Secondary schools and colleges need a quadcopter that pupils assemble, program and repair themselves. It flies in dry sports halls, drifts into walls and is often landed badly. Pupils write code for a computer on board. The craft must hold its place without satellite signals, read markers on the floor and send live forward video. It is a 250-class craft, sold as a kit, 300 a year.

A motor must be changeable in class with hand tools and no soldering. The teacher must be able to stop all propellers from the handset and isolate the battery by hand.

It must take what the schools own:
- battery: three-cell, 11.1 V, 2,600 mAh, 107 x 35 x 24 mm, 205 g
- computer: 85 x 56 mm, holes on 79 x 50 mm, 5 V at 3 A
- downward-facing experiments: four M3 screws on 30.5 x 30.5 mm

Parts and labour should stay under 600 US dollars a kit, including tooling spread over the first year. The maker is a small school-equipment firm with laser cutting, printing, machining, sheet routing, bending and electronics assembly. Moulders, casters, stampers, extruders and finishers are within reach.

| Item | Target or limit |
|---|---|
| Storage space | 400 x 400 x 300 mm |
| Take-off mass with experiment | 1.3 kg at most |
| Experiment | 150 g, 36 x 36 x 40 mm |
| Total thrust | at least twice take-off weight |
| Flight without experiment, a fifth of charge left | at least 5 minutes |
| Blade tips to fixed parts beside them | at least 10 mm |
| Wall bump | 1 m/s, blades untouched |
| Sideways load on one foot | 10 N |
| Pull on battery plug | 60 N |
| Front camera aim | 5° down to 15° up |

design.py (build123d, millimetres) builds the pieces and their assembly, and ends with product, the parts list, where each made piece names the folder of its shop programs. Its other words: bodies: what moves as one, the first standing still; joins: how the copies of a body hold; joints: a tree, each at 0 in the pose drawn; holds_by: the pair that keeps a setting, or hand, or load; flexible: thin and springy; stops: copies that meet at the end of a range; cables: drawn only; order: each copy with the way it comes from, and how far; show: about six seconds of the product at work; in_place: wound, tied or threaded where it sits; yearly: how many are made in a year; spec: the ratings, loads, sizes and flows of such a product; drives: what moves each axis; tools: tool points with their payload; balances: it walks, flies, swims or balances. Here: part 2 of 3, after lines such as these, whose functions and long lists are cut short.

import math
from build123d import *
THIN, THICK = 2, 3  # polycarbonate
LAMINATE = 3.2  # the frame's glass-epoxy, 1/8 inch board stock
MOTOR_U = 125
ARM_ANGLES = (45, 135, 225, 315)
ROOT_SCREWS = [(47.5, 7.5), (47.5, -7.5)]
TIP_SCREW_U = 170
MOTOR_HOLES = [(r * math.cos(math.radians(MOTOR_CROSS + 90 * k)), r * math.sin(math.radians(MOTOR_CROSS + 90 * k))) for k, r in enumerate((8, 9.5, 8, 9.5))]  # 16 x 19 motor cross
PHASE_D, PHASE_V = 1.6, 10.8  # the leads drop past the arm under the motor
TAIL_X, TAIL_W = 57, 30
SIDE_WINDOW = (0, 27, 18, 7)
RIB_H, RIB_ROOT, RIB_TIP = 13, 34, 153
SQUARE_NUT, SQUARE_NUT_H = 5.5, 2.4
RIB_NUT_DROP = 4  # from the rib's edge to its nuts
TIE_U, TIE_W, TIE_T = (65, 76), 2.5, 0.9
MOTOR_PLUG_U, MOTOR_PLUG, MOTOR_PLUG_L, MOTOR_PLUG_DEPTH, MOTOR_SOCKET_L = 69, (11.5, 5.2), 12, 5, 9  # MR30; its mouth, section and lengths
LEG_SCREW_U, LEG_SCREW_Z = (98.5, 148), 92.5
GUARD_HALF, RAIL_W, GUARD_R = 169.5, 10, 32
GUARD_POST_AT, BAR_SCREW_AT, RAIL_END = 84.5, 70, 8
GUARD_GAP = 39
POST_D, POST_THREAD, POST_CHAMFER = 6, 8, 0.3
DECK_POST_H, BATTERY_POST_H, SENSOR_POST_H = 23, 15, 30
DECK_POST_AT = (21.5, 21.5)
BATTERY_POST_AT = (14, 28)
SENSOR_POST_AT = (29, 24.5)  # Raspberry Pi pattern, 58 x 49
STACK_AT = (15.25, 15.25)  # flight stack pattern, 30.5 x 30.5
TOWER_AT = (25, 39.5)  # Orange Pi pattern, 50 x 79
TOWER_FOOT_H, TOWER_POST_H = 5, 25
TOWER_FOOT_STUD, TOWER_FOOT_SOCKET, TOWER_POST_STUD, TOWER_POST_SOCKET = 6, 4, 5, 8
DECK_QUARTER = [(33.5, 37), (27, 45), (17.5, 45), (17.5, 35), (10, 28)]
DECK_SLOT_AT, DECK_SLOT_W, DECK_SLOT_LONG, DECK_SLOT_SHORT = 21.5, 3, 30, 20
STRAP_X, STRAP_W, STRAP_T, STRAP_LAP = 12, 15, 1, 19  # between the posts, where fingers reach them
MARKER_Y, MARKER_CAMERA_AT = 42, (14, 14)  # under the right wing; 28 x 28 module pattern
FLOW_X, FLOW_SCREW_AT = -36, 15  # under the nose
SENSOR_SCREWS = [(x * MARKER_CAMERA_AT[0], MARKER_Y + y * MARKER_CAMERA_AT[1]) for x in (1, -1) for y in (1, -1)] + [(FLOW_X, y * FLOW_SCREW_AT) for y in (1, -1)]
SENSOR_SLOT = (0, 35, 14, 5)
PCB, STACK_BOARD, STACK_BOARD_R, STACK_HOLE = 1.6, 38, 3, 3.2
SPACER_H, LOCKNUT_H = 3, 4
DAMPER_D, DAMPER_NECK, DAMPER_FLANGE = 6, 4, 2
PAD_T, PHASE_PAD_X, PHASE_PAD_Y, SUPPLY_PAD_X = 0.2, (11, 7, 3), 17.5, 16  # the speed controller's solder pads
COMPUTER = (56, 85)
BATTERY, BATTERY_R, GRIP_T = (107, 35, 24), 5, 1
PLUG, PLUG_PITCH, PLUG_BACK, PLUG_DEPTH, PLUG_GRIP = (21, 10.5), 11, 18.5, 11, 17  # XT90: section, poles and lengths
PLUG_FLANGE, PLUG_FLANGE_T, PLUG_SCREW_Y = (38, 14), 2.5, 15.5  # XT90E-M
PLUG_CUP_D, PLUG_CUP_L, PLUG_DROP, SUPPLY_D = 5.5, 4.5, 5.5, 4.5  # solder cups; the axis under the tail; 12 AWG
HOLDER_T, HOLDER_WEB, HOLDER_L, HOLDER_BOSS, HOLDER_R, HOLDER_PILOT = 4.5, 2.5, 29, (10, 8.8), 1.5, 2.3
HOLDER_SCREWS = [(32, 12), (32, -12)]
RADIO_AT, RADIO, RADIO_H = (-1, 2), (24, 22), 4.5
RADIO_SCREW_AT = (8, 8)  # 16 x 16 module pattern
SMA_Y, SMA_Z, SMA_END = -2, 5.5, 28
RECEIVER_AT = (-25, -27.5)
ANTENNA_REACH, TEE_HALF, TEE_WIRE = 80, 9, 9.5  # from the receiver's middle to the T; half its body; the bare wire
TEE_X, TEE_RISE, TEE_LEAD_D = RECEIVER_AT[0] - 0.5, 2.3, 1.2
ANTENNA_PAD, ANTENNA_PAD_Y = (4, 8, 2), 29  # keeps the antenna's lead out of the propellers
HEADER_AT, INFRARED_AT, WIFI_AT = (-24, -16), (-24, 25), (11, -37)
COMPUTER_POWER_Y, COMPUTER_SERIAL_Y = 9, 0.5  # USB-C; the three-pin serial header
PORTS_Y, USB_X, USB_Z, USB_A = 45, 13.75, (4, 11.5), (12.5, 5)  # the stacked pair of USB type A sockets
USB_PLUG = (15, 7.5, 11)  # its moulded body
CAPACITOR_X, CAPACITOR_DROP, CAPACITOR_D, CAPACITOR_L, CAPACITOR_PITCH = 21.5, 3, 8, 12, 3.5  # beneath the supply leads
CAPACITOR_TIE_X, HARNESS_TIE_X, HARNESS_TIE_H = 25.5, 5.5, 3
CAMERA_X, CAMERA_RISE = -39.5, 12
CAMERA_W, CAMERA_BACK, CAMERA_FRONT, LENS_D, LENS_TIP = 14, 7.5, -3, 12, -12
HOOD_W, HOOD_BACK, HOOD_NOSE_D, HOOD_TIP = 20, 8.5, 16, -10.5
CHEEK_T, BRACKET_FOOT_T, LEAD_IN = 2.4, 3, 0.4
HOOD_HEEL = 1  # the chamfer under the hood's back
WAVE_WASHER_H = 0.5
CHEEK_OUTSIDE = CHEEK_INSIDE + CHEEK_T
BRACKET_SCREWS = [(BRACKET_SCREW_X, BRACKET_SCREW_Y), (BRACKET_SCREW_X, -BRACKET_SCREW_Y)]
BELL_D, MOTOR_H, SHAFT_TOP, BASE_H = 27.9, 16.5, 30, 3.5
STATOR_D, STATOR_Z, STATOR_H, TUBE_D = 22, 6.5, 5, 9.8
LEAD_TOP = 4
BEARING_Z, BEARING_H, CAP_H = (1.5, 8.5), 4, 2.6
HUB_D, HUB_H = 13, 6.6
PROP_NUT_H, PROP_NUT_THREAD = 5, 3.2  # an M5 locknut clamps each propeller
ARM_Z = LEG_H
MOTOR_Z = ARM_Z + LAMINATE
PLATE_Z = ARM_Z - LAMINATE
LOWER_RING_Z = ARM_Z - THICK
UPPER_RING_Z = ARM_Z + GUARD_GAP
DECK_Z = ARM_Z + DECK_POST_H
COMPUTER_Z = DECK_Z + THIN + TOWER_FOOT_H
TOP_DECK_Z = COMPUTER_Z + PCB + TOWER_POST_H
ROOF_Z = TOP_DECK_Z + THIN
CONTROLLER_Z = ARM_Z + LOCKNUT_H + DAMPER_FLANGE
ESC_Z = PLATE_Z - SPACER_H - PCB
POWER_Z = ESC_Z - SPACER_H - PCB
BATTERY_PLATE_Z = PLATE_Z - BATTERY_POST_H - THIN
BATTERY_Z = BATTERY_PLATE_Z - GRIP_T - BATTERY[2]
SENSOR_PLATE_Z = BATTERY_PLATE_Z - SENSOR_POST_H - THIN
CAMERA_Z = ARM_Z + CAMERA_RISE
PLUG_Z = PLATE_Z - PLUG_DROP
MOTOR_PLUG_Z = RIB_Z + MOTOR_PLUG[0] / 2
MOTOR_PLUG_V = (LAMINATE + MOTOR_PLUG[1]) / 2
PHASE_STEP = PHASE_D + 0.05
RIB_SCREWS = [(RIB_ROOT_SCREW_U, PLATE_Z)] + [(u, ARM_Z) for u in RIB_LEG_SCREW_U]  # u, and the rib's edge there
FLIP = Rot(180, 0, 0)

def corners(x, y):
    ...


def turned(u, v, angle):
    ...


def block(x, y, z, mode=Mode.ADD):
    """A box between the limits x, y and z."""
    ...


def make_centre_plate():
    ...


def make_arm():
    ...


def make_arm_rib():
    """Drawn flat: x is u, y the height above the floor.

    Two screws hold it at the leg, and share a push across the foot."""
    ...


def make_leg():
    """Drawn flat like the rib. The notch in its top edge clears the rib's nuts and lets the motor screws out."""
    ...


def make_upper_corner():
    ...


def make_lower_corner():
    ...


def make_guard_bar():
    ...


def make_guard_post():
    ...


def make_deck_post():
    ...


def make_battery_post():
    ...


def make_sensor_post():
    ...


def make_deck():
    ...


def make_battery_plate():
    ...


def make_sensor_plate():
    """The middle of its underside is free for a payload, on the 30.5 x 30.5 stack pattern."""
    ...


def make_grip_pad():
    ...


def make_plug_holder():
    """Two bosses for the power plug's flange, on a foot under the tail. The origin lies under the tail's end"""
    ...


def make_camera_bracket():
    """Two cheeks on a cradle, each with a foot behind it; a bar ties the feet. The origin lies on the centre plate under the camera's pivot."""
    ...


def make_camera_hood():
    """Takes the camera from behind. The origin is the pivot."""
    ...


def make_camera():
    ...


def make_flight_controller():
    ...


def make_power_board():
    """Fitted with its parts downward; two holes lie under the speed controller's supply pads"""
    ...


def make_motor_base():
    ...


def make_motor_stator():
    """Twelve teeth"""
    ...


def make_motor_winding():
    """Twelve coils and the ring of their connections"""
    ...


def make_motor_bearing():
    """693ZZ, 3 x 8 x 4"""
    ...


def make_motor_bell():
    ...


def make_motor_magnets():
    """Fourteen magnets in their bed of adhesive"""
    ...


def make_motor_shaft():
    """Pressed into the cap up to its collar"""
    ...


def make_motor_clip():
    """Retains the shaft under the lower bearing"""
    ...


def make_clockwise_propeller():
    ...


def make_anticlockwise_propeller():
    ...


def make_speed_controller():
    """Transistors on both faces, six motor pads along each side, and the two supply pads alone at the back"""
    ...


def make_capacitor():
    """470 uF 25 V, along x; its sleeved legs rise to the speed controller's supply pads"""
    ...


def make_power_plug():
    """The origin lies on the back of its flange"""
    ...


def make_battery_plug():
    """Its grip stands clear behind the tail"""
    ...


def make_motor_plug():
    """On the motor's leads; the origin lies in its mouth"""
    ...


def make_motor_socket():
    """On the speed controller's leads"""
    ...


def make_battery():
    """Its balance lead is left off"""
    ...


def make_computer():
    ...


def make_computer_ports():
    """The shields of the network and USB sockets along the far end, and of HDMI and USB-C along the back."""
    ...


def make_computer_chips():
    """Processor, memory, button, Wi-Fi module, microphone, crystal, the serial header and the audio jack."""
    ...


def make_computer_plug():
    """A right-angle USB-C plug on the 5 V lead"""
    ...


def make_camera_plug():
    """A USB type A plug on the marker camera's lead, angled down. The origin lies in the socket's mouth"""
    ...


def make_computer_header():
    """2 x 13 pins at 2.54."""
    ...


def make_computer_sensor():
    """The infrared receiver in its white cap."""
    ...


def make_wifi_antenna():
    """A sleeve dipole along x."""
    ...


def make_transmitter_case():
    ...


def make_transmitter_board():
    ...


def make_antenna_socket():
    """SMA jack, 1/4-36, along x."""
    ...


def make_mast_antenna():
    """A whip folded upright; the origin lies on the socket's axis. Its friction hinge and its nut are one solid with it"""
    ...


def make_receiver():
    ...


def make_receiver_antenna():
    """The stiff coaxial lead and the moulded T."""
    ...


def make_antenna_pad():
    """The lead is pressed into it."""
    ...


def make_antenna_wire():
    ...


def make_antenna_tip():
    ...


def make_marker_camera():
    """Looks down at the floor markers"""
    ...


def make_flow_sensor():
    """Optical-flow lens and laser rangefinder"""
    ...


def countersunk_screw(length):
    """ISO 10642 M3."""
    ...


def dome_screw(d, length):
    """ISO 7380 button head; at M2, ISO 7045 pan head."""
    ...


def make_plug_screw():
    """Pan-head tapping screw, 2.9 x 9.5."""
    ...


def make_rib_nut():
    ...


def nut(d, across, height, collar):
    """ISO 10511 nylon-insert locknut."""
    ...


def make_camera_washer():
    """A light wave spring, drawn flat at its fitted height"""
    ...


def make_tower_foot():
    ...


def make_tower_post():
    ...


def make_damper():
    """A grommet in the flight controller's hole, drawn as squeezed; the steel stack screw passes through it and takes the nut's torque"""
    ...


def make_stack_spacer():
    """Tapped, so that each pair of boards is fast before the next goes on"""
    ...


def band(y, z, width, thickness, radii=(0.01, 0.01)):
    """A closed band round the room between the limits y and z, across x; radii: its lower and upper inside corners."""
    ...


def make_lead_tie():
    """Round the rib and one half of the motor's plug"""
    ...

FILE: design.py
def make_harness_tie():
    """Through the lower deck's slot and round its edge; it holds two leads up under the deck"""
    return band((DECK_SLOT_AT + DECK_SLOT_W / 2, DECK_QUARTER[-1][1]), (DECK_Z - HARNESS_TIE_H, DECK_Z + THIN), TIE_W, TIE_T, (0.1, 0.1))


def make_capacitor_tie():
    """Round the capacitor and both supply leads. The origin lies on the capacitor's axis"""
    with BuildPart() as loop:
        for grow, mode in ((TIE_T, Mode.ADD), (0, Mode.SUBTRACT)):
            with BuildSketch(Plane.YZ):
                Circle(CAPACITOR_D / 2 + grow)
                with Locations(*[(way * PLUG_PITCH / 2, CAPACITOR_DROP + 0.6) for way in (1, -1)]):
                    Circle(SUPPLY_D / 2 + 0.4 + grow)
                make_hull()
            extrude(amount=TIE_W / 2, both=True, mode=mode)
    return loop.part


def make_battery_strap():
    """Its end laps on the pack's left side, in the open between the posts"""
    side = BATTERY[1] / 2
    with BuildPart() as strap:
        add(band((-side, side), (BATTERY_Z, BATTERY_PLATE_Z + THIN), STRAP_W, STRAP_T, (BATTERY_R, 0.1)))
        block((-STRAP_W / 2, STRAP_W / 2), (-side - 2 * STRAP_T, -side - STRAP_T), (BATTERY_Z + BATTERY_R, BATTERY_Z + BATTERY_R + STRAP_LAP))
    return strap.part


# ---------------------------------------------------------------- places

ARMS = [Rot(0, 0, angle) for angle in ARM_ANGLES]
SIDES = [Rot(0, 0, angle - 45) for angle in ARM_ANGLES]
MOTORS = [arm * Pos(MOTOR_U, 0, MOTOR_Z) for arm in ARMS]
HUBS = [motor * Pos(0, 0, MOTOR_H) * Rot(0, 0, -45) for motor in MOTORS]
UPRIGHT = Rot(90, 0, 0)
CAMERA = Pos(CAMERA_X, 0, CAMERA_Z)
CHEEKS = [CAMERA * Rot(-side * 90, 0, 0) * Pos(0, 0, CHEEK_OUTSIDE) for side in (1, -1)]
ON_COMPUTER = Pos(0, 0, COMPUTER_Z + PCB)
SMA = Pos(0, SMA_Y, ROOF_Z + SMA_Z)
TEE = Pos(TEE_X, RECEIVER_AT[1], ROOF_Z + TEE_RISE)
TEE_ARMS = [TEE * Pos(0, ANTENNA_REACH, 0) * Rot(0, 0, angle) for angle in (0, 180)]
FLANGE = Pos(TAIL_X, 0, PLUG_Z)
MOTOR_PLUGS = [arm * Pos(MOTOR_PLUG_U, MOTOR_PLUG_V, MOTOR_PLUG_Z) * UPRIGHT for arm in ARMS]


def at_corners(at, z):
    return [Pos(x, y, z) for x, y in corners(*at)]


def along_guard(at, z):
    return [side * Pos(way * at, GUARD_HALF, z) for side in SIDES for way in (1, -1)]


def along_arms(points, z):
    return [arm * Pos(u, v, z) for arm in ARMS for u, v in points]


if __name__ == "__main__":
    arm, rib, leg, deck, bar = make_arm(), make_arm_rib(), make_leg(), make_deck(), make_guard_bar()
    upper_corner, lower_corner = make_upper_corner(), make_lower_corner()
    guard_post, deck_post, battery_post, sensor_post = make_guard_post(), make_deck_post(), make_battery_post(), make_sensor_post()
    base, stator, winding, bearing = make_motor_base(), make_motor_stator(), make_motor_winding(), make_motor_bearing()
    bell, magnets, shaft, clip = make_motor_bell(), make_motor_magnets(), make_motor_shaft(), make_motor_clip()
    clockwise, anticlockwise = make_clockwise_propeller(), make_anticlockwise_propeller()
    tower_foot, tower_post, damper, spacer = make_tower_foot(), make_tower_post(), make_damper(), make_stack_spacer()
    lead_tie, strap, antenna_wire, antenna_tip = make_lead_tie(), make_battery_strap(), make_antenna_wire(), make_antenna_tip()
    wave_washer, square_nut, plug_screw, motor_plug, motor_socket = make_camera_washer(), make_rib_nut(), make_plug_screw(), make_motor_plug(), make_motor_socket()
    sunk_10, sunk_12 = (countersunk_screw(length) for length in (10, 12))
    m3_6, m3_8, m3_10, m3_12, m3_30 = (dome_screw(3, length) for length in (6, 8, 10, 12, 30))
    m25_8, m25_10, m2_5, m2_6, m2_10 = dome_screw(2.5, 8), dome_screw(2.5, 10), dome_screw(2, 5), dome_screw(2, 6), dome_screw(2, 10)
    m3_lock, m25_lock, prop_nut = nut(3, 5.5, 2.4, LOCKNUT_H - 2.4), nut(2.5, 5, 2, 0.75), nut(5, 8, PROP_NUT_THREAD, PROP_NUT_H - PROP_NUT_THREAD)

    assembly = Compound(children=[
        Pos(0, 0, PLATE_Z) * make_centre_plate(),  # Centre plate-1
        *[place * Pos(0, 0, ARM_Z) * arm for place in ARMS],  # Arm
        *[place * Pos(0, LAMINATE / 2, 0) * UPRIGHT * rib for place in ARMS],  # Arm rib
        *[place * Pos(0, -LAMINATE / 2, 0) * UPRIGHT * leg for place in ARMS],  # Leg
        *[place * sunk_10 for u, edge in RIB_SCREWS for place in along_arms([(u, 0)], edge + LAMINATE)],  # Rib screw
        *[place * FLIP * square_nut for u, edge in RIB_SCREWS for place in along_arms([(u, 0)], edge - RIB_NUT_DROP)],  # Rib nut
        *[place * sunk_12 for place in along_arms(ROOT_SCREWS, MOTOR_Z) + along_arms([(TIP_SCREW_U, 0)], MOTOR_Z)],  # Arm screw
        *[place * FLIP * m3_lock for place in along_arms(ROOT_SCREWS, PLATE_Z) + along_arms([(TIP_SCREW_U, 0)], LOWER_RING_Z)],  # Arm nut
        *[place * UPRIGHT * m25_10 for place in along_arms([(u, -LAMINATE / 2 - THICK) for u in LEG_SCREW_U], LEG_SCREW_Z)],  # Leg screw
        *[place * Rot(-90, 0, 0) * m25_lock for place in along_arms([(u, LAMINATE / 2) for u in LEG_SCREW_U], LEG_SCREW_Z)],  # Leg nut
        *[place * lead_tie for place in along_arms([(u, 0) for u in TIE_U], 0)],  # Lead tie
        *[place * motor_plug for place in MOTOR_PLUGS],  # Motor plug
        *[place * motor_socket for place in MOTOR_PLUGS],  # Motor socket

        *[place * base for place in MOTORS],  # Motor base
        *[place * stator for place in MOTORS],  # Motor stator
        *[place * winding for place in MOTORS],  # Motor winding
        *[place * Pos(0, 0, z) * bearing for z in BEARING_Z for place in MOTORS],  # Motor bearing
        *[place * bell for place in MOTORS],  # Motor bell
        *[place * magnets for place in MOTORS],  # Motor magnets
        *[place * shaft for place in MOTORS[0::2]],  # Right-hand shaft
        *[place * shaft for place in MOTORS[1::2]],  # Left-hand shaft
        *[place * clip for place in MOTORS],  # Motor clip
        *[place * FLIP * m3_6 for place in along_arms([(MOTOR_U + u, v) for u, v in MOTOR_HOLES], ARM_Z)],  # Motor screw
        *[place * anticlockwise for place in HUBS[0::2]],  # Anticlockwise propeller
        *[place * clockwise for place in HUBS[1::2]],  # Clockwise propeller
        *[place * Pos(0, 0, HUB_H) * prop_nut for place in HUBS[0::2]],  # Right-hand nut
        *[place * Pos(0, 0, HUB_H) * prop_nut for place in HUBS[1::2]],  # Left-hand nut

        *[place * Pos(0, 0, LOWER_RING_Z) * lower_corner for place in SIDES],  # Lower corner
        *[place * Pos(0, 0, UPPER_RING_Z) * upper_corner for place in SIDES],  # Upper corner
        *[place * Pos(0, GUARD_HALF, z) * bar for z in (ARM_Z, LOWER_RING_Z - THIN, UPPER_RING_Z + THICK) for place in SIDES],  # Guard bar
        *[place * guard_post for place in along_guard(GUARD_POST_AT, ARM_Z)],  # Guard post
        *[place * m3_8 for place in [p * FLIP for p in along_guard(GUARD_POST_AT, LOWER_RING_Z)] + along_guard(GUARD_POST_AT, UPPER_RING_Z + THICK)],  # Post screw
        *[place * m3_12 for place in along_guard(BAR_SCREW_AT, ARM_Z + THIN)],  # Lower bar screw
        *[place * m3_10 for place in along_guard(BAR_SCREW_AT, UPPER_RING_Z + THICK + THIN)],  # Upper bar screw
        *[place * FLIP * m3_lock for z in (LOWER_RING_Z - THIN, UPPER_RING_Z) for place in along_guard(BAR_SCREW_AT, z)],  # Bar nut

        *[place * deck_post for place in at_corners(DECK_POST_AT, ARM_Z)],  # Deck post
        *[Pos(0, 0, z) * deck for z in (DECK_Z, TOP_DECK_Z)],  # Deck
        *[place * m3_8 for place in [p * FLIP for p in at_corners(DECK_POST_AT, PLATE_Z)] + at_corners(DECK_POST_AT, DECK_Z + THIN)],  # Deck screw
        *[place * tower_foot for place in at_corners(TOWER_AT, DECK_Z + THIN)],  # Tower foot
        *[place * FLIP * m25_lock for place in at_corners(TOWER_AT, DECK_Z)],  # Tower nut
        *[place * tower_post for place in at_corners(TOWER_AT, COMPUTER_Z + PCB)],  # Tower post
        *[place * m25_8 for place in at_corners(TOWER_AT, ROOF_Z)],  # Tower screw

        Pos(0, 0, COMPUTER_Z) * make_computer(),  # Computer-1
        ON_COMPUTER * make_computer_ports(),  # Computer ports-1
        ON_COMPUTER * make_computer_chips(),  # Computer chips-1
        ON_COMPUTER * Pos(*HEADER_AT) * make_computer_header(),  # Computer header-1
        ON_COMPUTER * Pos(*INFRARED_AT) * make_computer_sensor(),  # Computer sensor-1
        ON_COMPUTER * Pos(*WIFI_AT, 2.5) * Rot(0, 0, 90) * make_wifi_antenna(),  # Wifi antenna-1
        ON_COMPUTER * make_computer_plug(),  # Computer plug-1
        ON_COMPUTER * Pos(USB_X, PORTS_Y, USB_Z[1]) * make_camera_plug(),  # Camera plug-1
        Pos(HARNESS_TIE_X, 0, 0) * make_harness_tie(),  # Harness tie-1
        Pos(*RADIO_AT, ROOF_Z) * make_transmitter_case(),  # Transmitter case-1
        Pos(*RADIO_AT, ROOF_Z + RADIO_H - 1) * make_transmitter_board(),  # Transmitter board-1
        *[Pos(*RADIO_AT) * place * FLIP * m2_5 for place in at_corners(RADIO_SCREW_AT, TOP_DECK_Z)],  # Transmitter screw
        SMA * make_antenna_socket(),  # Antenna socket-1
        SMA * make_mast_antenna(),  # Mast antenna-1
        Pos(*RECEIVER_AT, ROOF_Z) * make_receiver(),  # Receiver-1
        TEE * make_receiver_antenna(),  # Receiver antenna-1
        Pos(TEE_X, ANTENNA_PAD_Y, ROOF_Z) * make_antenna_pad(),  # Antenna pad-1
        *[place * Pos(TEE_HALF, 0, 0) * antenna_wire for place in TEE_ARMS],  # Antenna wire
        *[place * Pos(TEE_HALF + TEE_WIRE, 0, 0) * antenna_tip for place in TEE_ARMS],  # Antenna tip

        Pos(CAMERA_X, 0, ARM_Z) * make_camera_bracket(),  # Camera bracket-1
        CAMERA * make_camera_hood(),  # Camera hood-1
        CAMERA * make_camera(),  # Camera-1
        *[place * wave_washer for place in CHEEKS],  # Camera washer
        *[place * Pos(0, 0, WAVE_WASHER_H) * m2_10 for place in CHEEKS],  # Camera screw
        *[Pos(x, y, ARM_Z + BRACKET_FOOT_T) * m25_10 for x, y in BRACKET_SCREWS],  # Bracket screw
        *[Pos(x, y, PLATE_Z) * FLIP * m25_lock for x, y in BRACKET_SCREWS],  # Bracket nut

        Pos(0, 0, CONTROLLER_Z) * make_flight_controller(),  # Flight controller-1
        Pos(0, 0, ESC_Z) * make_speed_controller(),  # Speed controller-1
        Pos(CAPACITOR_X, 0, PLUG_Z - CAPACITOR_DROP) * make_capacitor(),  # Capacitor-1
        Pos(CAPACITOR_TIE_X, 0, PLUG_Z - CAPACITOR_DROP) * make_capacitor_tie(),  # Capacitor tie-1
        Pos(0, 0, POWER_Z + PCB) * FLIP * make_power_board(),  # Power board-1
        *[place * m3_lock for place in at_corners(STACK_AT, ARM_Z)],  # Stack nut
        *[place * damper for place in at_corners(STACK_AT, CONTROLLER_Z)],  # Damper
        *[place * m3_lock for place in at_corners(STACK_AT, CONTROLLER_Z + PCB + DAMPER_FLANGE)],  # Controller nut
        *[place * spacer for z in (ESC_Z + PCB, POWER_Z + PCB) for place in at_corners(STACK_AT, z)],  # Stack spacer
        *[place * FLIP * m3_30 for place in at_corners(STACK_AT, POWER_Z)],  # Stack screw
        Pos(TAIL_X, 0, PLATE_Z) * make_plug_holder(),  # Plug holder-1
        *[Pos(x, y, ARM_Z) * sunk_12 for x, y in HOLDER_SCREWS],  # Holder screw
        *[Pos(x, y, PLATE_Z - HOLDER_T) * FLIP * m3_lock for x, y in HOLDER_SCREWS],  # Holder nut
        FLANGE * make_power_plug(),  # Power plug-1
        *[FLANGE * Pos(PLUG_FLANGE_T, way * PLUG_SCREW_Y, 0) * Rot(0, 90, 0) * plug_screw for way in (1, -1)],  # Plug screw
        FLANGE * make_battery_plug(),  # Battery plug-1

        *[place * battery_post for place in at_corners(BATTERY_POST_AT, BATTERY_PLATE_Z + THIN)],  # Battery post
        *[place * sunk_10 for place in at_corners(BATTERY_POST_AT, ARM_Z)],  # Hanger screw
        Pos(0, 0, BATTERY_PLATE_Z) * make_battery_plate(),  # Battery plate-1
        Pos(0, 0, BATTERY_PLATE_Z - GRIP_T) * make_grip_pad(),  # Grip pad-1
        Pos(0, 0, BATTERY_Z) * make_battery(),  # Battery-1
        *[Pos(side * STRAP_X, 0, 0) * strap for side in (1, -1)],  # Battery strap
        *[place * sensor_post for place in at_corners(SENSOR_POST_AT, SENSOR_PLATE_Z + THIN)],  # Sensor post
        Pos(0, 0, SENSOR_PLATE_Z) * make_sensor_plate(),  # Sensor plate-1
        *[place * m3_8 for place in at_corners(SENSOR_POST_AT, BATTERY_PLATE_Z + THIN) + [p * FLIP for p in at_corners(BATTERY_POST_AT, BATTERY_PLATE_Z) + at_corners(SENSOR_POST_AT, SENSOR_PLATE_Z)]],  # Plate screw
        Pos(0, MARKER_Y, SENSOR_PLATE_Z) * make_marker_camera(),  # Marker camera-1
        Pos(FLOW_X, 0, SENSOR_PLATE_Z) * Rot(0, 0, 90) * make_flow_sensor(),  # Flow sensor-1
        *[Pos(x, y, SENSOR_PLATE_Z + THIN) * m2_6 for x, y in SENSOR_SCREWS],  # Sensor screw
    ])

# ---------------------------------------------------------------- wiring

CORE_D, EDGE = 0.7, STACK_BOARD / 2  # thin-walled 28 AWG; the stack boards' edge


def bent(route, radius):
    """Points and directions along straight runs between the points of route, with a bend of that radius at each."""
    points = [Vector(p) for p in route]
    ways = [(b - a).normalized() for a, b in zip(points, points[1:])]
    through = [(points[0], ways[0])]
    for corner, before, after in zip(points[1:], ways, ways[1:]):
        reach = radius * math.tan(math.radians(before.get_angle(after)) / 2)
        through += [(corner - before * reach, before), (corner + after * reach, after)]
    return through + [(points[-1], ways[-1])]


def cable(d, colour, through, starts_on="frame"):
    return {"d": d, "finish": f"{colour} rubber",
            "through": [["frame" if k else starts_on, [round(c, 2) for c in at], [round(c, 3) for c in way]] for k, (at, way) in enumerate(through)]}


def lead(d, colour, *route):
    return cable(d, colour, bent(route, 3.1 * d))


def harness(colours, *route, d=CORE_D, starts_on="frame"):
    """Cores, one for each colour, in a round bundle."""
    spread = 0.52 * d / math.sin(math.pi / len(colours))
    spine, cores = bent(route, 3.1 * d + spread), [[] for _ in colours]
    last = spine[0][1]
    side = last.cross(Vector(0, 0, 1) if abs(last.Z) < 0.9 else Vector(0, 1, 0)).normalized()
    for at, way in spine:
        side = side - (last + way) * (side.dot(way) / (1 + last.dot(way)))  # carried round the bend without twist
        for k, core in enumerate(cores):
            angle = 2 * math.pi * k / len(colours)
            core.append((at + (side * math.cos(angle) + way.cross(side) * math.sin(angle)) * spread, way))
        last = way
    return [cable(d, colour, core, starts_on) for colour, core in zip(colours, cores)]


def along_arm(angle, *route):
    return [(*turned(u, v, angle), z) for u, v, z in route]


def motor_leads(angle):
    """Down through the arm's notch, round the motor screw, close under the arm above the leg's nut, and into the plug."""
    high, v, end = ARM_Z - 2.2, MOTOR_PLUG_V, MOTOR_PLUG_U + MOTOR_PLUG_L
    return harness(["white"] * 3, *along_arm(angle, (MOTOR_U, PHASE_V, MOTOR_Z + LEAD_TOP), (MOTOR_U, PHASE_V, high), (113, PHASE_V, high), (103, v, high), (end + 12, v, high),
                                             (end + 3, v, MOTOR_PLUG_Z), (end, v, MOTOR_PLUG_Z)), d=PHASE_D)


def phase_lead(angle, k):
    """From the socket along the rib, beneath the root's nuts, and along the speed controller's side onto its pad."""
    pad = ESC_Z - PAD_T - PHASE_D / 2
    start, low, v = MOTOR_PLUG_Z + (1 - k) * PHASE_STEP, pad - k * PHASE_STEP, SQUARE_NUT / 2 + PHASE_D / 2 + 0.15
    end = MOTOR_PLUG_U - MOTOR_SOCKET_L
    route = along_arm(angle, (end, MOTOR_PLUG_V, start), (end - 2, MOTOR_PLUG_V, start), (end - 9, v, low), (RIB_ROOT - 0.5, v, low))
    x, y = (math.copysign(1, c) for c in route[-1][:2])
    along, beside = PHASE_PAD_X[k], EDGE + 2
    rise = [(x * (along + 7.5), y * (beside + 0.3), low)] if k else []
    return lead(PHASE_D, "white", *route, *rise, (x * (along + 3.5), y * beside, pad), (x * along, y * PHASE_PAD_Y, pad))


def tower_lane(y):
    """Up through the lower deck's rear slot, and back under the computer."""
    return (DECK_SLOT_AT, y, DECK_Z - 3), (DECK_SLOT_AT, y, UNDER_COMPUTER_Z)


POWER_MOUTH, CONTROLLER_MOUTH = EDGE - 1.2, EDGE - 0.9  # the sockets stand a little inside the boards' edges
POWER_SOCKET_Z, CONTROLLER_SOCKET_Z, ESC_MIDDLE = POWER_Z - 2.1, CONTROLLER_Z + PCB + 1.5, ESC_Z + PCB / 2
UNDER_DECK_Z, UNDER_COMPUTER_Z, UNDER_ROOF_Z, UNDER_SENSORS_Z = DECK_Z - HARNESS_TIE_H / 2, COMPUTER_Z - 2.2, TOP_DECK_Z - 4, SENSOR_PLATE_Z - 2.5
COMPUTER_TOP = COMPUTER_Z + PCB
WINDOW_Y, RISER_X, COMPUTER_LEAD_X = SIDE_WINDOW[1], 31.5, 39
PACK_LEAD_X, PACK_LEAD_Z = TAIL_X + PLUG_FLANGE_T + PLUG_GRIP, BATTERY_Z + 8
USB_LEAD_Y, MARKER_LEAD_X = PORTS_Y + 0.5 + USB_PLUG[1] / 2, 2
# Sockets along the edges of the maker's boards, as they lie in the craft
POWER_CONTROLLER_Y, POWER_COMPUTER_X, POWER_VIDEO_X, POWER_PAYLOAD_X = -4.5, -4, 7.2, 7
CONTROLLER_ESC_Y, CONTROLLER_POWER_Y, CONTROLLER_SERIAL_Y, CONTROLLER_RECEIVER_Y, CONTROLLER_FLOW_X = 3.5, -5.5, 4.5, -3.5, -1.5
FED_PAIR = ("red", "black", "yellow", "white")  # 5 V, ground and two signals
RADIO_SOCKET_Y, RADIO_SOCKET_Z = RADIO_AT[1] + 9.75, ROOF_Z + RADIO_H + 1.3

#   11.1 V (9.9 to 12.6), 20 A in hover, 83 A at full thrust, 115 A for an instant: the pack (130 A), the XT90 (90 A, 180 A for 10 s), a 12 AWG silicone pair (88 A lasting),
#     and the speed controller with its capacitor. Each motor has a 35 A channel of it, an MR30 plug (30 A) and three 20 AWG silicone leads; 28 A peak.
#     The speed controller senses the rotor by the windings and brakes electrically.
#     A flight pack has no fuse or cut-out, which would drop the craft: the flight controller reads its voltage and current, and lands at 10.5 V. It is charged off the craft.
#     For the first switch-on, propellers off, the kit's test lead with a 5 A fuse goes between the pack and the craft.
#   11.1 V, 3 A: two 16 AWG links, 3 long, from the speed controller's supply pads straight into the power board. There each branch has a fuse before any plug or thin lead:
#     F1, 3 A: converter U1, 5 V 4 A; J2 (4 A) to the computer alone, 3 A with its USB devices, of which the marker camera takes 0.2 A.
#     F3, 1 A: converter U2, 5 V 2 A; J3 to the flight controller, 0.5 A, with the pack's voltage. A short on the computer doesn't reach it.
#     F2, 1 A: J4 to the video transmitter, 0.3 A, which feeds the front camera.
#     F4, 1 A: J5 for a payload, 0.7 A; its signals come from the computer's header.
#   Flight controller: J1 supply, J2 four throttle signals and the current reading, J3 serial to the computer, J4 receiver, J5 flow sensor, both fed with 5 V.
#     J1 has three poles and J2 six; J3 to J5 have four, in one order (5 V, transmit, receive, ground), and the computer's first pole is empty. A TVS array guards the USB socket, J6.
#   The small leads end in keyed JST plugs, which aren't drawn
#   Each lead that passes the propellers' plane is threaded through the lower deck's rear slot or tied under that deck, and is too short to reach a blade.
#   Stop: the transmitter's arming switch reaches the flight controller through the receiver and stops all four channels; the XT90 isolates the pack.
cables = [
    *[core for angle in ARM_ANGLES for core in motor_leads(angle)],
    *[phase_lead(angle, k) for angle in ARM_ANGLES for k in range(3)],
    # pack to its plug, power plug to the speed controller, and on to the power board
    *[each_lead for colour, y in (("red", PLUG_PITCH / 2), ("black", -PLUG_PITCH / 2)) for each_lead in (
        lead(SUPPLY_D, colour, (BATTERY[0] / 2, y, PACK_LEAD_Z), (PACK_LEAD_X + 14.5, y, PACK_LEAD_Z), (PACK_LEAD_X + 14.5, y, PLUG_Z), (PACK_LEAD_X, y, PLUG_Z)),
        lead(SUPPLY_D, colour, (TAIL_X - PLUG_BACK - PLUG_CUP_L, y, PLUG_Z), (EDGE + 9, y, PLUG_Z), (EDGE + 2.5, y, ESC_MIDDLE), (EDGE, y, ESC_MIDDLE)),
        lead(2.2, colour, (SUPPLY_PAD_X, y, ESC_Z - PAD_T), (SUPPLY_PAD_X, y, POWER_Z + PCB)))],
    # 5 V to the computer: four contacts to a pole
    *harness(["red"] * 4 + ["black"] * 4, (POWER_COMPUTER_X, POWER_MOUTH, POWER_SOCKET_Z), (POWER_COMPUTER_X, WINDOW_Y, POWER_SOCKET_Z), (POWER_COMPUTER_X, WINDOW_Y, CONTROLLER_SOCKET_Z + 2),
             (POWER_COMPUTER_X, 24.4, UNDER_DECK_Z), (HARNESS_TIE_X + 3, 24.4, UNDER_DECK_Z), (20, 14.5, UNDER_DECK_Z), (COMPUTER_LEAD_X, COMPUTER_POWER_Y, UNDER_DECK_Z),
             (COMPUTER_LEAD_X, COMPUTER_POWER_Y, COMPUTER_TOP - 0.9)),
    # power board to the flight controller: 5 V, ground and the pack's voltage
    *harness(("red", "black", "yellow"), (-POWER_MOUTH, POWER_CONTROLLER_Y, POWER_SOCKET_Z), (-28, POWER_CONTROLLER_Y, POWER_SOCKET_Z), (-28, POWER_CONTROLLER_Y, CONTROLLER_SOCKET_Z),
             (-CONTROLLER_MOUTH, CONTROLLER_POWER_Y, CONTROLLER_SOCKET_Z)),
    # speed controller to the flight controller: ground, current and four throttles
    *harness(("black", "yellow", *["white"] * 4), (-EDGE, 1, ESC_Z + PCB + 1.3), (-25, 1, ESC_Z + PCB + 1.3), (-25, CONTROLLER_ESC_Y, CONTROLLER_SOCKET_Z), (-CONTROLLER_MOUTH, CONTROLLER_ESC_Y, CONTROLLER_SOCKET_Z)),
    # flight controller to the computer, the receiver and the flow sensor
    *harness(FED_PAIR[1:], (CONTROLLER_MOUTH, CONTROLLER_SERIAL_Y, CONTROLLER_SOCKET_Z), (25, CONTROLLER_SERIAL_Y, CONTROLLER_SOCKET_Z), (25, 2.5, CONTROLLER_SOCKET_Z + 6), *tower_lane(COMPUTER_SERIAL_Y),
             (RISER_X, COMPUTER_SERIAL_Y, UNDER_COMPUTER_Z), (RISER_X, COMPUTER_SERIAL_Y, COMPUTER_TOP + 1.5), (COMPUTER[0] / 2, COMPUTER_SERIAL_Y, COMPUTER_TOP + 1.5)),

    *harness(FED_PAIR, (CONTROLLER_MOUTH, CONTROLLER_RECEIVER_Y, CONTROLLER_SOCKET_Z), (25, CONTROLLER_RECEIVER_Y, CONTROLLER_SOCKET_Z), (25, CONTROLLER_RECEIVER_Y, CONTROLLER_SOCKET_Z + 6), *tower_lane(-2.5),
             (RISER_X, -2.5, UNDER_COMPUTER_Z), (RISER_X, -2.5, UNDER_ROOF_Z), (-DECK_SLOT_AT + 6, -2.5, UNDER_ROOF_Z), (-DECK_SLOT_AT, -7, UNDER_ROOF_Z), (-DECK_SLOT_AT, -7, ROOF_Z + 1.5),
             (-DECK_SLOT_AT, RECEIVER_AT[1] + 7, ROOF_Z + 1.2)),
    *harness(FED_PAIR, (CONTROLLER_FLOW_X, CONTROLLER_MOUTH, CONTROLLER_SOCKET_Z), (CONTROLLER_FLOW_X, WINDOW_Y, CONTROLLER_SOCKET_Z), (CONTROLLER_FLOW_X, WINDOW_Y, PLATE_Z - 3),
             (CONTROLLER_FLOW_X, SENSOR_SLOT[1], POWER_Z - 2), (CONTROLLER_FLOW_X, SENSOR_SLOT[1], UNDER_SENSORS_Z), (FLOW_X + 13, SENSOR_SLOT[1], UNDER_SENSORS_Z), (FLOW_X + 13, -3, UNDER_SENSORS_Z),
             (FLOW_X + 6, -3, UNDER_SENSORS_Z)),
    # marker camera to its plug in the computer's upper USB socket
    *harness(FED_PAIR, (MARKER_LEAD_X, MARKER_Y, UNDER_SENSORS_Z), (MARKER_LEAD_X, SENSOR_SLOT[1], UNDER_SENSORS_Z), (MARKER_LEAD_X, SENSOR_SLOT[1], POWER_Z - 2), (MARKER_LEAD_X, WINDOW_Y, PLATE_Z - 3),
             (1, WINDOW_Y, UNDER_DECK_Z), (HARNESS_TIE_X + 5, WINDOW_Y, UNDER_DECK_Z), (USB_X, USB_LEAD_Y, UNDER_DECK_Z), (USB_X, USB_LEAD_Y, COMPUTER_TOP + USB_Z[1] + 4 - USB_PLUG[2])),
    # power board to the video transmitter, and the front camera's supply and video signal
    *harness(FED_PAIR[:2], (POWER_VIDEO_X, POWER_MOUTH, POWER_SOCKET_Z), (POWER_VIDEO_X, WINDOW_Y, POWER_SOCKET_Z), (POWER_VIDEO_X, WINDOW_Y, CAMERA_Z + 3), (POWER_VIDEO_X + 2, 7.5, CAMERA_Z + 3),
             (DECK_SLOT_AT, 7.5, CAMERA_Z + 3), *tower_lane(7.5), (RISER_X - 1, 19, UNDER_COMPUTER_Z), (RISER_X - 1, 19, UNDER_ROOF_Z), (8.5, DECK_SLOT_AT, UNDER_ROOF_Z), (8.5, DECK_SLOT_AT, RADIO_SOCKET_Z),
             (8.5, RADIO_SOCKET_Y, RADIO_SOCKET_Z)),
    *harness(FED_PAIR[:3], (CAMERA_X + CAMERA_BACK, 0, CAMERA_Z + 3), (-19, 0, CAMERA_Z + 7), (-8, 0, CAMERA_Z + 2), (DECK_SLOT_AT, 5, CAMERA_Z + 2),  # bowed for the tilt
             *tower_lane(5), (RISER_X, 16.5, UNDER_COMPUTER_Z), (RISER_X, 16.5, UNDER_ROOF_Z - 2), (6, DECK_SLOT_AT, UNDER_ROOF_Z - 2), (6, DECK_SLOT_AT, RADIO_SOCKET_Z),
             (6, RADIO_SOCKET_Y, RADIO_SOCKET_Z), starts_on="camera"),
    # the Wi-Fi antenna's coaxial lead
    lead(1.1, "black", (*WIFI_AT, COMPUTER_TOP + 2.5), (WIFI_AT[0], -41.5, COMPUTER_TOP + 2.5), (-2, -40, COMPUTER_TOP + 3.5), (-12, -27, COMPUTER_TOP + 3), (-14, -18, COMPUTER_TOP + 0.55)),
]


# ---------------------------------------------------------------- product

def each(piece, first, last=None):
    """Copies 1 to first, or first to last."""
    return [f"{piece}-{k}" for k in (range(1, first + 1) if last is None else range(first, last + 1))]


def made(piece, material, finish, **more):
    return {piece: {"folder": piece.lower().replace(" ", "_"), "material": material, "finish": finish, **more}}


def thread(d, pitch, start, end, male=False):
    return {"male": male, "d": d, "pitch": pitch, "from": list(start), "to": list(end)}


def post_threads(length):
    return [thread(3, 0.5, (0, 0, 0), (0, 0, POST_THREAD)), thread(3, 0.5, (0, 0, length), (0, 0, length - POST_THREAD))]


def put(copies, way, travel=30):
    return {"put": copies, "from": list(way), "travel": travel}


UP, DOWN = (0, 0, 1), (0, 0, -1)
ACROSS = [(*turned(0, 1, angle), 0) for angle in ARM_ANGLES]
AGAINST = [(-x, -y, 0) for x, y, _ in ACROSS]
WHITE, BLUE, DARK_STEEL = "#ececee plastic", "#62b9e4 plastic", "blackened steel"
MOTOR = "brushless outrunner motor 2205, 2300 rpm/V, 3S, 11.1 V 20 A (28 A peak), with three leads, sold in pairs with right- and left-hand shafts"
COMPUTER_UNIT = "single-board computer Orange Pi 3 LTS 5 V 3 A, with memory card and Wi-Fi antenna"
TRANSMITTER = "video transmitter 5.8 GHz 200 mW, 7 to 24 V 0.3 A, with SMA socket, tapped case and thermal cut-back at 80 C"
RECEIVER = "radio receiver 2.4 GHz 5 V 0.1 A, with T antenna"
ESC = "four-in-one speed controller 35 A, 3S to 4S, with current sensor and 470 uF capacitor"
PATCHED = "with nylon patch"  # locks the screw in a metal thread; liquid would craze the polycarbonate
ROTORS = ["rear right rotor", "front right rotor", "front left rotor", "rear left rotor"]
PROPELLERS = ["Anticlockwise propeller-1", "Clockwise propeller-1", "Anticlockwise propeller-2", "Clockwise propeller-2"]
HANDS = ("Right-hand", "Left-hand")  # of the threads under the anticlockwise and the clockwise propellers, so that drag tightens the nuts
SHAFTS, PROPELLER_NUTS = ([f"{hand} {piece}-{k}" for k in (1, 2) for hand in HANDS] for piece in ("shaft", "nut"))
TORQUE_PER_AMPERE, MOTOR_RPM = 9.55 / 2300, 2300 * 11.1
COMPUTER_PARTS = [f"{piece}-1" for piece in ("Computer", "Computer ports", "Computer chips", "Computer header", "Computer sensor", "Wifi antenna")]
RECEIVER_PARTS = ["Receiver-1", "Receiver antenna-1", *each("Antenna wire", 2), *each("Antenna tip", 2)]


def turning_parts(k):
    return [f"Motor {part}-{k}" for part in ("bell", "magnets", "clip")] + [SHAFTS[k - 1]]


def motor_parts(k):
    return [f"Motor {part}-{k}" for part in ("base", "stator", "winding", "bearing")] + [f"Motor bearing-{k + 4}"] + turning_parts(k)


def swing(x, z, room):
    """The tilt at which an edge of the hood, x behind the pivot and z above or below it, meets a plate that far from the pivot."""
    return round(math.degrees(math.asin(room / math.hypot(x, z)) - math.atan2(z, x)), 1)


TILT_DOWN = -swing(HOOD_BACK, HOOD_W / 2, DECK_Z - CAMERA_Z)  # the hood's back under the lower deck
TILT_UP = swing(HOOD_BACK - HOOD_HEEL, HOOD_W / 2, CAMERA_RISE)  # its heel on the centre plate


def spin(turns):
    return {rotor: turns * 360 * hand for rotor, hand in zip(ROTORS, (1, -1, 1, -1))}


product = {
    "name": "Programmable educational quadcopter",
    "yearly": 300,
    "pieces": {
        **made("Centre plate", "FR4", WHITE),
        **made("Arm", "FR4", WHITE),
        **made("Arm rib", "FR4", WHITE),
        **made("Leg", "PC", BLUE),
        **made("Lower corner", "PC", BLUE),
        **made("Upper corner", "PC", BLUE),
        **made("Guard bar", "PC", BLUE),
        **made("Deck", "PC", BLUE),
        **made("Battery plate", "PC", BLUE),
        **made("Sensor plate", "PC", BLUE),
        **made("Guard post", "aluminium 6061-T6", "black anodised", threads=post_threads(GUARD_GAP)),
        **made("Deck post", "aluminium 6061-T6", "black anodised", threads=post_threads(DECK_POST_H)),
        **made("Battery post", "aluminium 6061-T6", "black anodised", threads=[thread(3, 0.5, (0, 0, 0), (0, 0, BATTERY_POST_H))]),
        **made("Sensor post", "aluminium 6061-T6", "black anodised", threads=post_threads(SENSOR_POST_H)),
        **made("Camera bracket", "PETG", WHITE),
        **made("Camera hood", "PETG", "#f4621f plastic"),
        **made("Plug holder", "PETG", WHITE),
        **made("Grip pad", "rubber EPDM", "black rubber"),
        **made("Flight controller", "FR4", "#1668b8 plastic"),
        **made("Power board", "FR4", "#1668b8 plastic"),

        "Motor base": {"bought": MOTOR, "material": "aluminium 6061-T6", "finish": "#d8261c paint", "grams": 3, "threads": [thread(3, 0.5, (x, y, 0), (x, y, BASE_H)) for x, y in MOTOR_HOLES]},
        "Motor stator": {"bought": MOTOR, "material": "electrical steel M270-35A", "finish": "steel", "grams": 6},
        "Motor winding": {"bought": MOTOR, "material": "copper", "finish": "copper", "grams": 6},
        "Motor bearing": {"bought": MOTOR, "material": "bearing steel 100Cr6", "finish": "steel", "grams": 0.8},
        "Motor bell": {"bought": MOTOR, "material": "steel", "finish": "black paint", "grams": 7},
        "Motor magnets": {"bought": MOTOR, "material": "neodymium", "finish": "nickel", "grams": 4.5},
        **{f"{hand} shaft": {"bought": MOTOR, "material": "steel", "finish": DARK_STEEL, "grams": 2.5,
                             "threads": [{**thread(5, 0.8, (0, 0, SHAFT_TOP - 7.5), (0, 0, SHAFT_TOP), True), "left": hand == "Left-hand"}]} for hand in HANDS},
        "Motor clip": {"bought": MOTOR, "material": "spring steel", "finish": "steel", "grams": 0.1},
        "Clockwise propeller": {"bought": "three-blade propeller 5 x 4.3 inch, clockwise, 5 mm bore", "material": "PC", "finish": "#8d8e96 plastic", "grams": 3.8},
        "Anticlockwise propeller": {"bought": "three-blade propeller 5 x 4.3 inch, anticlockwise, 5 mm bore", "material": "PC", "finish": "#8d8e96 plastic", "grams": 3.8},
        **{f"{hand} nut": {"bought": f"nylon-insert propeller locknut M5, {hand.lower()} thread", "material": "aluminium 7075-T6", "finish": "black paint", "grams": 0.6,
                           "threads": [{**thread(5, 0.8, (0, 0, 0), (0, 0, PROP_NUT_THREAD)), "left": hand == "Left-hand"}]} for hand in HANDS},

        "Battery": {"bought": "lithium-polymer pack 3S 11.1 V 2600 mAh 50C, with 12 AWG leads and balance lead", "material": "battery", "finish": "#f2f2f2 plastic", "grams": 205},
        "Battery plug": {"bought": "XT90 socket, 90 A (180 A for 10 s), in a white sleeve, on the pack's leads", "material": "PA6", "finish": WHITE, "grams": 7},
        "Power plug": {"bought": "XT90E-M flanged plug, 90 A (180 A for 10 s)", "material": "PA6", "finish": "yellow plastic", "grams": 8},
        "Motor plug": {"bought": "MR30-M three-pole plug, 30 A, in a white sleeve", "material": "PA6", "finish": WHITE, "grams": 1},
        "Motor socket": {"bought": "MR30-F three-pole socket, 30 A, in a white sleeve", "material": "PA6", "finish": WHITE, "grams": 1},
        "Speed controller": {"bought": ESC, "material": "FR4", "finish": "black plastic", "grams": 13},
        "Capacitor": {"bought": ESC, "material": "aluminium", "finish": "black plastic", "grams": 1.5},
        "Computer": {"bought": COMPUTER_UNIT, "material": "FR4", "finish": "#1080cc plastic", "grams": 22},
        "Computer ports": {"bought": COMPUTER_UNIT, "material": "steel", "finish": "nickel", "grams": 16},
        "Computer chips": {"bought": COMPUTER_UNIT, "material": "PBT-GF30", "finish": "black plastic", "grams": 3},
        "Computer header": {"bought": COMPUTER_UNIT, "material": "PBT-GF30", "finish": "#3a2a24 plastic", "grams": 2},
        "Computer sensor": {"bought": COMPUTER_UNIT, "material": "PC", "finish": WHITE, "grams": 0.3},
        "Wifi antenna": {"bought": COMPUTER_UNIT, "material": "brass C260", "finish": "#7fd0f0 plastic", "grams": 2},
        "Computer plug": {"bought": "right-angle USB-C plug, 5 V 3 A", "material": "PVC", "finish": "black plastic", "grams": 1.5},
        "Camera plug": {"bought": "down-angle USB type A plug, on the marker camera's lead", "material": "PVC", "finish": "#9a9a98 plastic", "grams": 3},
        "Transmitter case": {"bought": TRANSMITTER, "material": "aluminium", "finish": "white paint", "grams": 4, "threads": [thread(2, 0.4, (x, y, 0), (x, y, RADIO_H - 1)) for x, y in corners(*RADIO_SCREW_AT)]},
        "Transmitter board": {"bought": TRANSMITTER, "material": "FR4", "finish": "#2a86b8 plastic", "grams": 3},
        "Antenna socket": {"bought": TRANSMITTER, "material": "brass C360", "finish": "nickel", "grams": 3, "threads": [thread(6.35, 0.706, (SMA_END - 8, 0, 0), (SMA_END, 0, 0), True)]},
        "Mast antenna": {"bought": "hinged whip antenna 5.8 GHz 3 dBi, SMA", "material": "ABS", "finish": "#f2f2f2 plastic", "grams": 9, "threads": [thread(6.35, 0.706, (SMA_END - 6, 0, 0), (SMA_END, 0, 0))]},
        "Receiver": {"bought": RECEIVER, "material": "FR4", "finish": "#eadfd8 plastic", "grams": 1},
        "Receiver antenna": {"bought": RECEIVER, "material": "PA6", "finish": "#e4e2e0 plastic", "grams": 0.8},
        "Antenna wire": {"bought": RECEIVER, "material": "copper", "finish": "black plastic", "grams": 0.05},
        "Antenna tip": {"bought": RECEIVER, "material": "PA6", "finish": "#e4e2e0 plastic", "grams": 0.1},
        "Camera": {"bought": "video camera 14 x 14 mm, 5 to 24 V 0.1 A, with two M2 brass inserts", "material": "ABS", "finish": "black plastic", "grams": 5,
                   "threads": [thread(2, 0.4, (0, side * CAMERA_W / 2, 0), (0, side * (CAMERA_W / 2 - 4.5), 0)) for side in (1, -1)]},
        "Marker camera": {"bought": "USB camera module 32 x 32 mm, 5 V 0.2 A", "material": "FR4", "finish": "black plastic", "grams": 9, "threads": [thread(2, 0.4, (x, y, 0), (x, y, -5.2)) for x, y in corners(*MARKER_CAMERA_AT)]},
        "Flow sensor": {"bought": "optical-flow sensor with laser rangefinder, 5 V 0.04 A", "material": "FR4", "finish": "black plastic", "grams": 2.5, "threads": [thread(2, 0.4, (x, 0, 0), (x, 0, -5.2)) for x in (FLOW_SCREW_AT, -FLOW_SCREW_AT)]},

        "Tower foot": {"bought": "round male-female standoff M2.5 x 5, with spanner flats", "material": "aluminium 6061-T6", "finish": "black paint", "grams": 0.4,
                       "threads": [thread(2.5, 0.45, (0, 0, 0), (0, 0, -TOWER_FOOT_STUD), True), thread(2.5, 0.45, (0, 0, TOWER_FOOT_H), (0, 0, TOWER_FOOT_H - TOWER_FOOT_SOCKET))]},
        "Tower post": {"bought": "round male-female standoff M2.5 x 25, with spanner flats and patched stud", "material": "aluminium 6061-T6", "finish": "black paint", "grams": 1.9,
                       "threads": [thread(2.5, 0.45, (0, 0, 0), (0, 0, -TOWER_POST_STUD), True), thread(2.5, 0.45, (0, 0, TOWER_POST_H), (0, 0, TOWER_POST_H - TOWER_POST_SOCKET))]},
        "Damper": {"bought": "silicone damping grommet for M3 and a 4 mm hole, 6 x 6.4 free", "material": "silicone", "finish": "#1668b8 rubber", "grams": 0.15},
        "Stack spacer": {"bought": "nylon hexagon spacer M3 x 3, tapped through", "material": "PA6", "finish": "black plastic", "grams": 0.07, "threads": [thread(3, 0.5, (0, 0, 0), (0, 0, SPACER_H))]},
        **{f"{what} tie": {"bought": "cable tie 2.5 x 60", "material": "PA6", "finish": WHITE, "grams": 0.1, "flexible": True} for what in ("Lead", "Capacitor", "Harness")},
        "Antenna pad": {"bought": "clear double-sided acrylic foam tape, 4 x 8 x 2", "material": "foam", "finish": "clear", "grams": 0.06},
        "Battery strap": {"bought": "hook-and-loop strap 15 x 145", "material": "fabric", "finish": "#f2f2f2 fabric", "grams": 2},

        # Every machine screw is locked, by its own patch or by its nut's nylon insert
        "Rib screw": {"bought": f"ISO10642 M3x10 {PATCHED}", "finish": "zinc steel"},  # tightened to 0.25 N m
        "Rib nut": {"bought": "square nut M3, 5.5 x 5.5 x 2.4", "material": "steel", "finish": "zinc steel", "grams": 0.45, "threads": [thread(3, 0.5, (0, 0, 0), (0, 0, SQUARE_NUT_H))]},
        "Arm screw": {"bought": "ISO10642 M3x12", "finish": "zinc steel"},
        "Arm nut": {"bought": "ISO10511 M3"},
        "Leg screw": {"bought": "ISO7380 M2.5x10"},
        "Leg nut": {"bought": "ISO10511 M2.5"},
        "Motor screw": {"bought": f"ISO7380 M3x6 {PATCHED}"},
        "Post screw": {"bought": f"ISO7380 M3x8 {PATCHED}", "finish": "zinc steel"},
        "Lower bar screw": {"bought": "ISO7380 M3x12", "finish": "zinc steel"},
        "Upper bar screw": {"bought": "ISO7380 M3x10", "finish": "zinc steel"},
        "Bar nut": {"bought": "ISO10511 M3"},
        "Deck screw": {"bought": f"ISO7380 M3x8 {PATCHED}", "finish": DARK_STEEL},
        "Tower nut": {"bought": "ISO10511 M2.5"},
        "Tower screw": {"bought": f"ISO7380 M2.5x8 {PATCHED}", "finish": DARK_STEEL},
        "Camera washer": {"bought": "light wave spring washer 2.2 x 5 x 0.15, free height 1, 30 N at 0.5", "material": "stainless spring steel 301", "finish": "steel", "grams": 0.02},
        "Camera screw": {"bought": f"ISO7045 M2x10 {PATCHED}"},
        "Transmitter screw": {"bought": f"ISO7045 M2x5 {PATCHED}"},
        "Bracket screw": {"bought": "ISO7380 M2.5x10", "finish": DARK_STEEL},
        "Bracket nut": {"bought": "ISO10511 M2.5"},
        "Controller nut": {"bought": "ISO10511 M3"},
        "Stack screw": {"bought": "ISO7380 M3x30"},
        "Stack nut": {"bought": "ISO10511 M3"},
        "Holder screw": {"bought": "ISO10642 M3x12", "finish": "zinc steel"},
        "Holder nut": {"bought": "ISO10511 M3"},
        "Plug screw": {"bought": "TAPPING 2.9x9.5"},
        "Hanger screw": {"bought": f"ISO10642 M3x10 {PATCHED}", "finish": "zinc steel"},
        "Plate screw": {"bought": f"ISO7380 M3x8 {PATCHED}", "finish": DARK_STEEL},
        "Sensor screw": {"bought": f"ISO7045 M2x6 {PATCHED}"},
    },
    "bodies": {"frame": ["Centre plate-1"], "camera": ["Camera-1", "Camera hood-1", *each("Camera screw", 2), *each("Camera washer", 2)],
               **{rotor: [*turning_parts(k), prop, PROPELLER_NUTS[k - 1]] for k, (rotor, prop) in enumerate(zip(ROTORS, PROPELLERS), 1)}},
    "joins": [
        ["Grip pad-1", "Battery plate-1", "glue"],  # self-adhesive
        ["Receiver-1", "Deck-2", "glue"],  # double-sided tape, which isn't drawn
        *[["Antenna pad-1", other, "glue"] for other in ("Deck-2", "Receiver antenna-1")],
        ["Wifi antenna-1", "Computer-1", "glue"],  # a spot of hot melt
        *[[shaft, f"Motor bell-{k}", "press"] for k, shaft in enumerate(SHAFTS, 1)],
        *[[plug, "Computer ports-1", "press"] for plug in ("Computer plug-1", "Camera plug-1")],  # plugs that their sprung contacts hold and a hand pulls
        ["Battery plug-1", "Power plug-1", "press"],  # held by the XT90's sprung pins and pulled by hand after every flight
        *[[f"Motor socket-{k}", f"Motor plug-{k}", "press"] for k in range(1, 5)],  # held by the MR30's sprung pins
        *[[tie, other, "tie"] for k, tie in enumerate(each("Lead tie", 8))  # the ties are drawn without their heads
          for other in (f"Arm rib-{k // 2 + 1}", f"Motor {('socket', 'plug')[k % 2]}-{k // 2 + 1}")],
        ["Capacitor tie-1", "Capacitor-1", "tie"],
        ["Harness tie-1", "Deck-1", "tie"],
        *[[strap, "Battery-1", "tie"] for strap in each("Battery strap", 2)],  # pulled to 20 N, they press the 2 N pack on the rubber pad with 80 N; drawn as closed bands
        *[[part, "Computer-1", "solder"] for part in COMPUTER_PARTS[1:5]],
    ],
    "joints": [
        *[{"name": rotor, "type": "hinge", "on": "frame", "moves": rotor, "at": [*turned(MOTOR_U, 0, angle), MOTOR_Z + STATOR_Z], "axis": [0, 0, 1]} for rotor, angle in zip(ROTORS, ARM_ANGLES)],
        # set by hand before a flight; the wave springs under the locked side screws press the cheeks on the hood with 30 N, which holds about 0.1 N m
        {"name": "camera tilt", "type": "hinge", "on": "frame", "moves": "camera", "at": [CAMERA_X, 0, CAMERA_Z], "axis": [0, 1, 0], "range": [TILT_DOWN, TILT_UP], "holds_by": ["Camera washer-1", "Camera bracket-1"]},
    ],
    "stops": [{"joint": "camera tilt", "at": TILT_DOWN, "between": ["Camera hood-1", "Deck-1"]}, {"joint": "camera tilt", "at": TILT_UP, "between": ["Camera hood-1", "Centre plate-1"]}],
    "drives": [{"joint": rotor, "by": [f"Motor stator-{k}", f"Motor magnets-{k}"], "rated": round(20 * TORQUE_PER_AMPERE, 3), "peak": round(28 * TORQUE_PER_AMPERE, 3), "speed": round(6 * MOTOR_RPM), "brake": False}
               for k, rotor in enumerate(ROTORS, 1)],
    "tools": [{"on": "Sensor plate-1", "at": [0, 0, SENSOR_PLATE_Z], "payload_kg": 0.15}],
    "balances": True,  # it flies
    "cables": cables,
    "order": [
        {"put": ["Centre plate-1"]},
        put(each("Arm rib", 4), DOWN),
        *[step for k, way in enumerate(ACROSS, 1) for step in (put([f"Rib nut-{k}"], way, 8), put([f"Rib screw-{k}"], UP))],
        put(each("Arm", 4), UP),
        put(each("Arm screw", 8), UP),
        put(each("Arm nut", 8), DOWN),
        *[step for k, way in enumerate(2 * ACROSS, 5) for step in (put([f"Rib nut-{k}"], way, 8), put([f"Rib screw-{k}"], UP))],
        *[put(motor_parts(k), UP) for k in range(1, 5)],
        put(each("Motor screw", 16), DOWN),
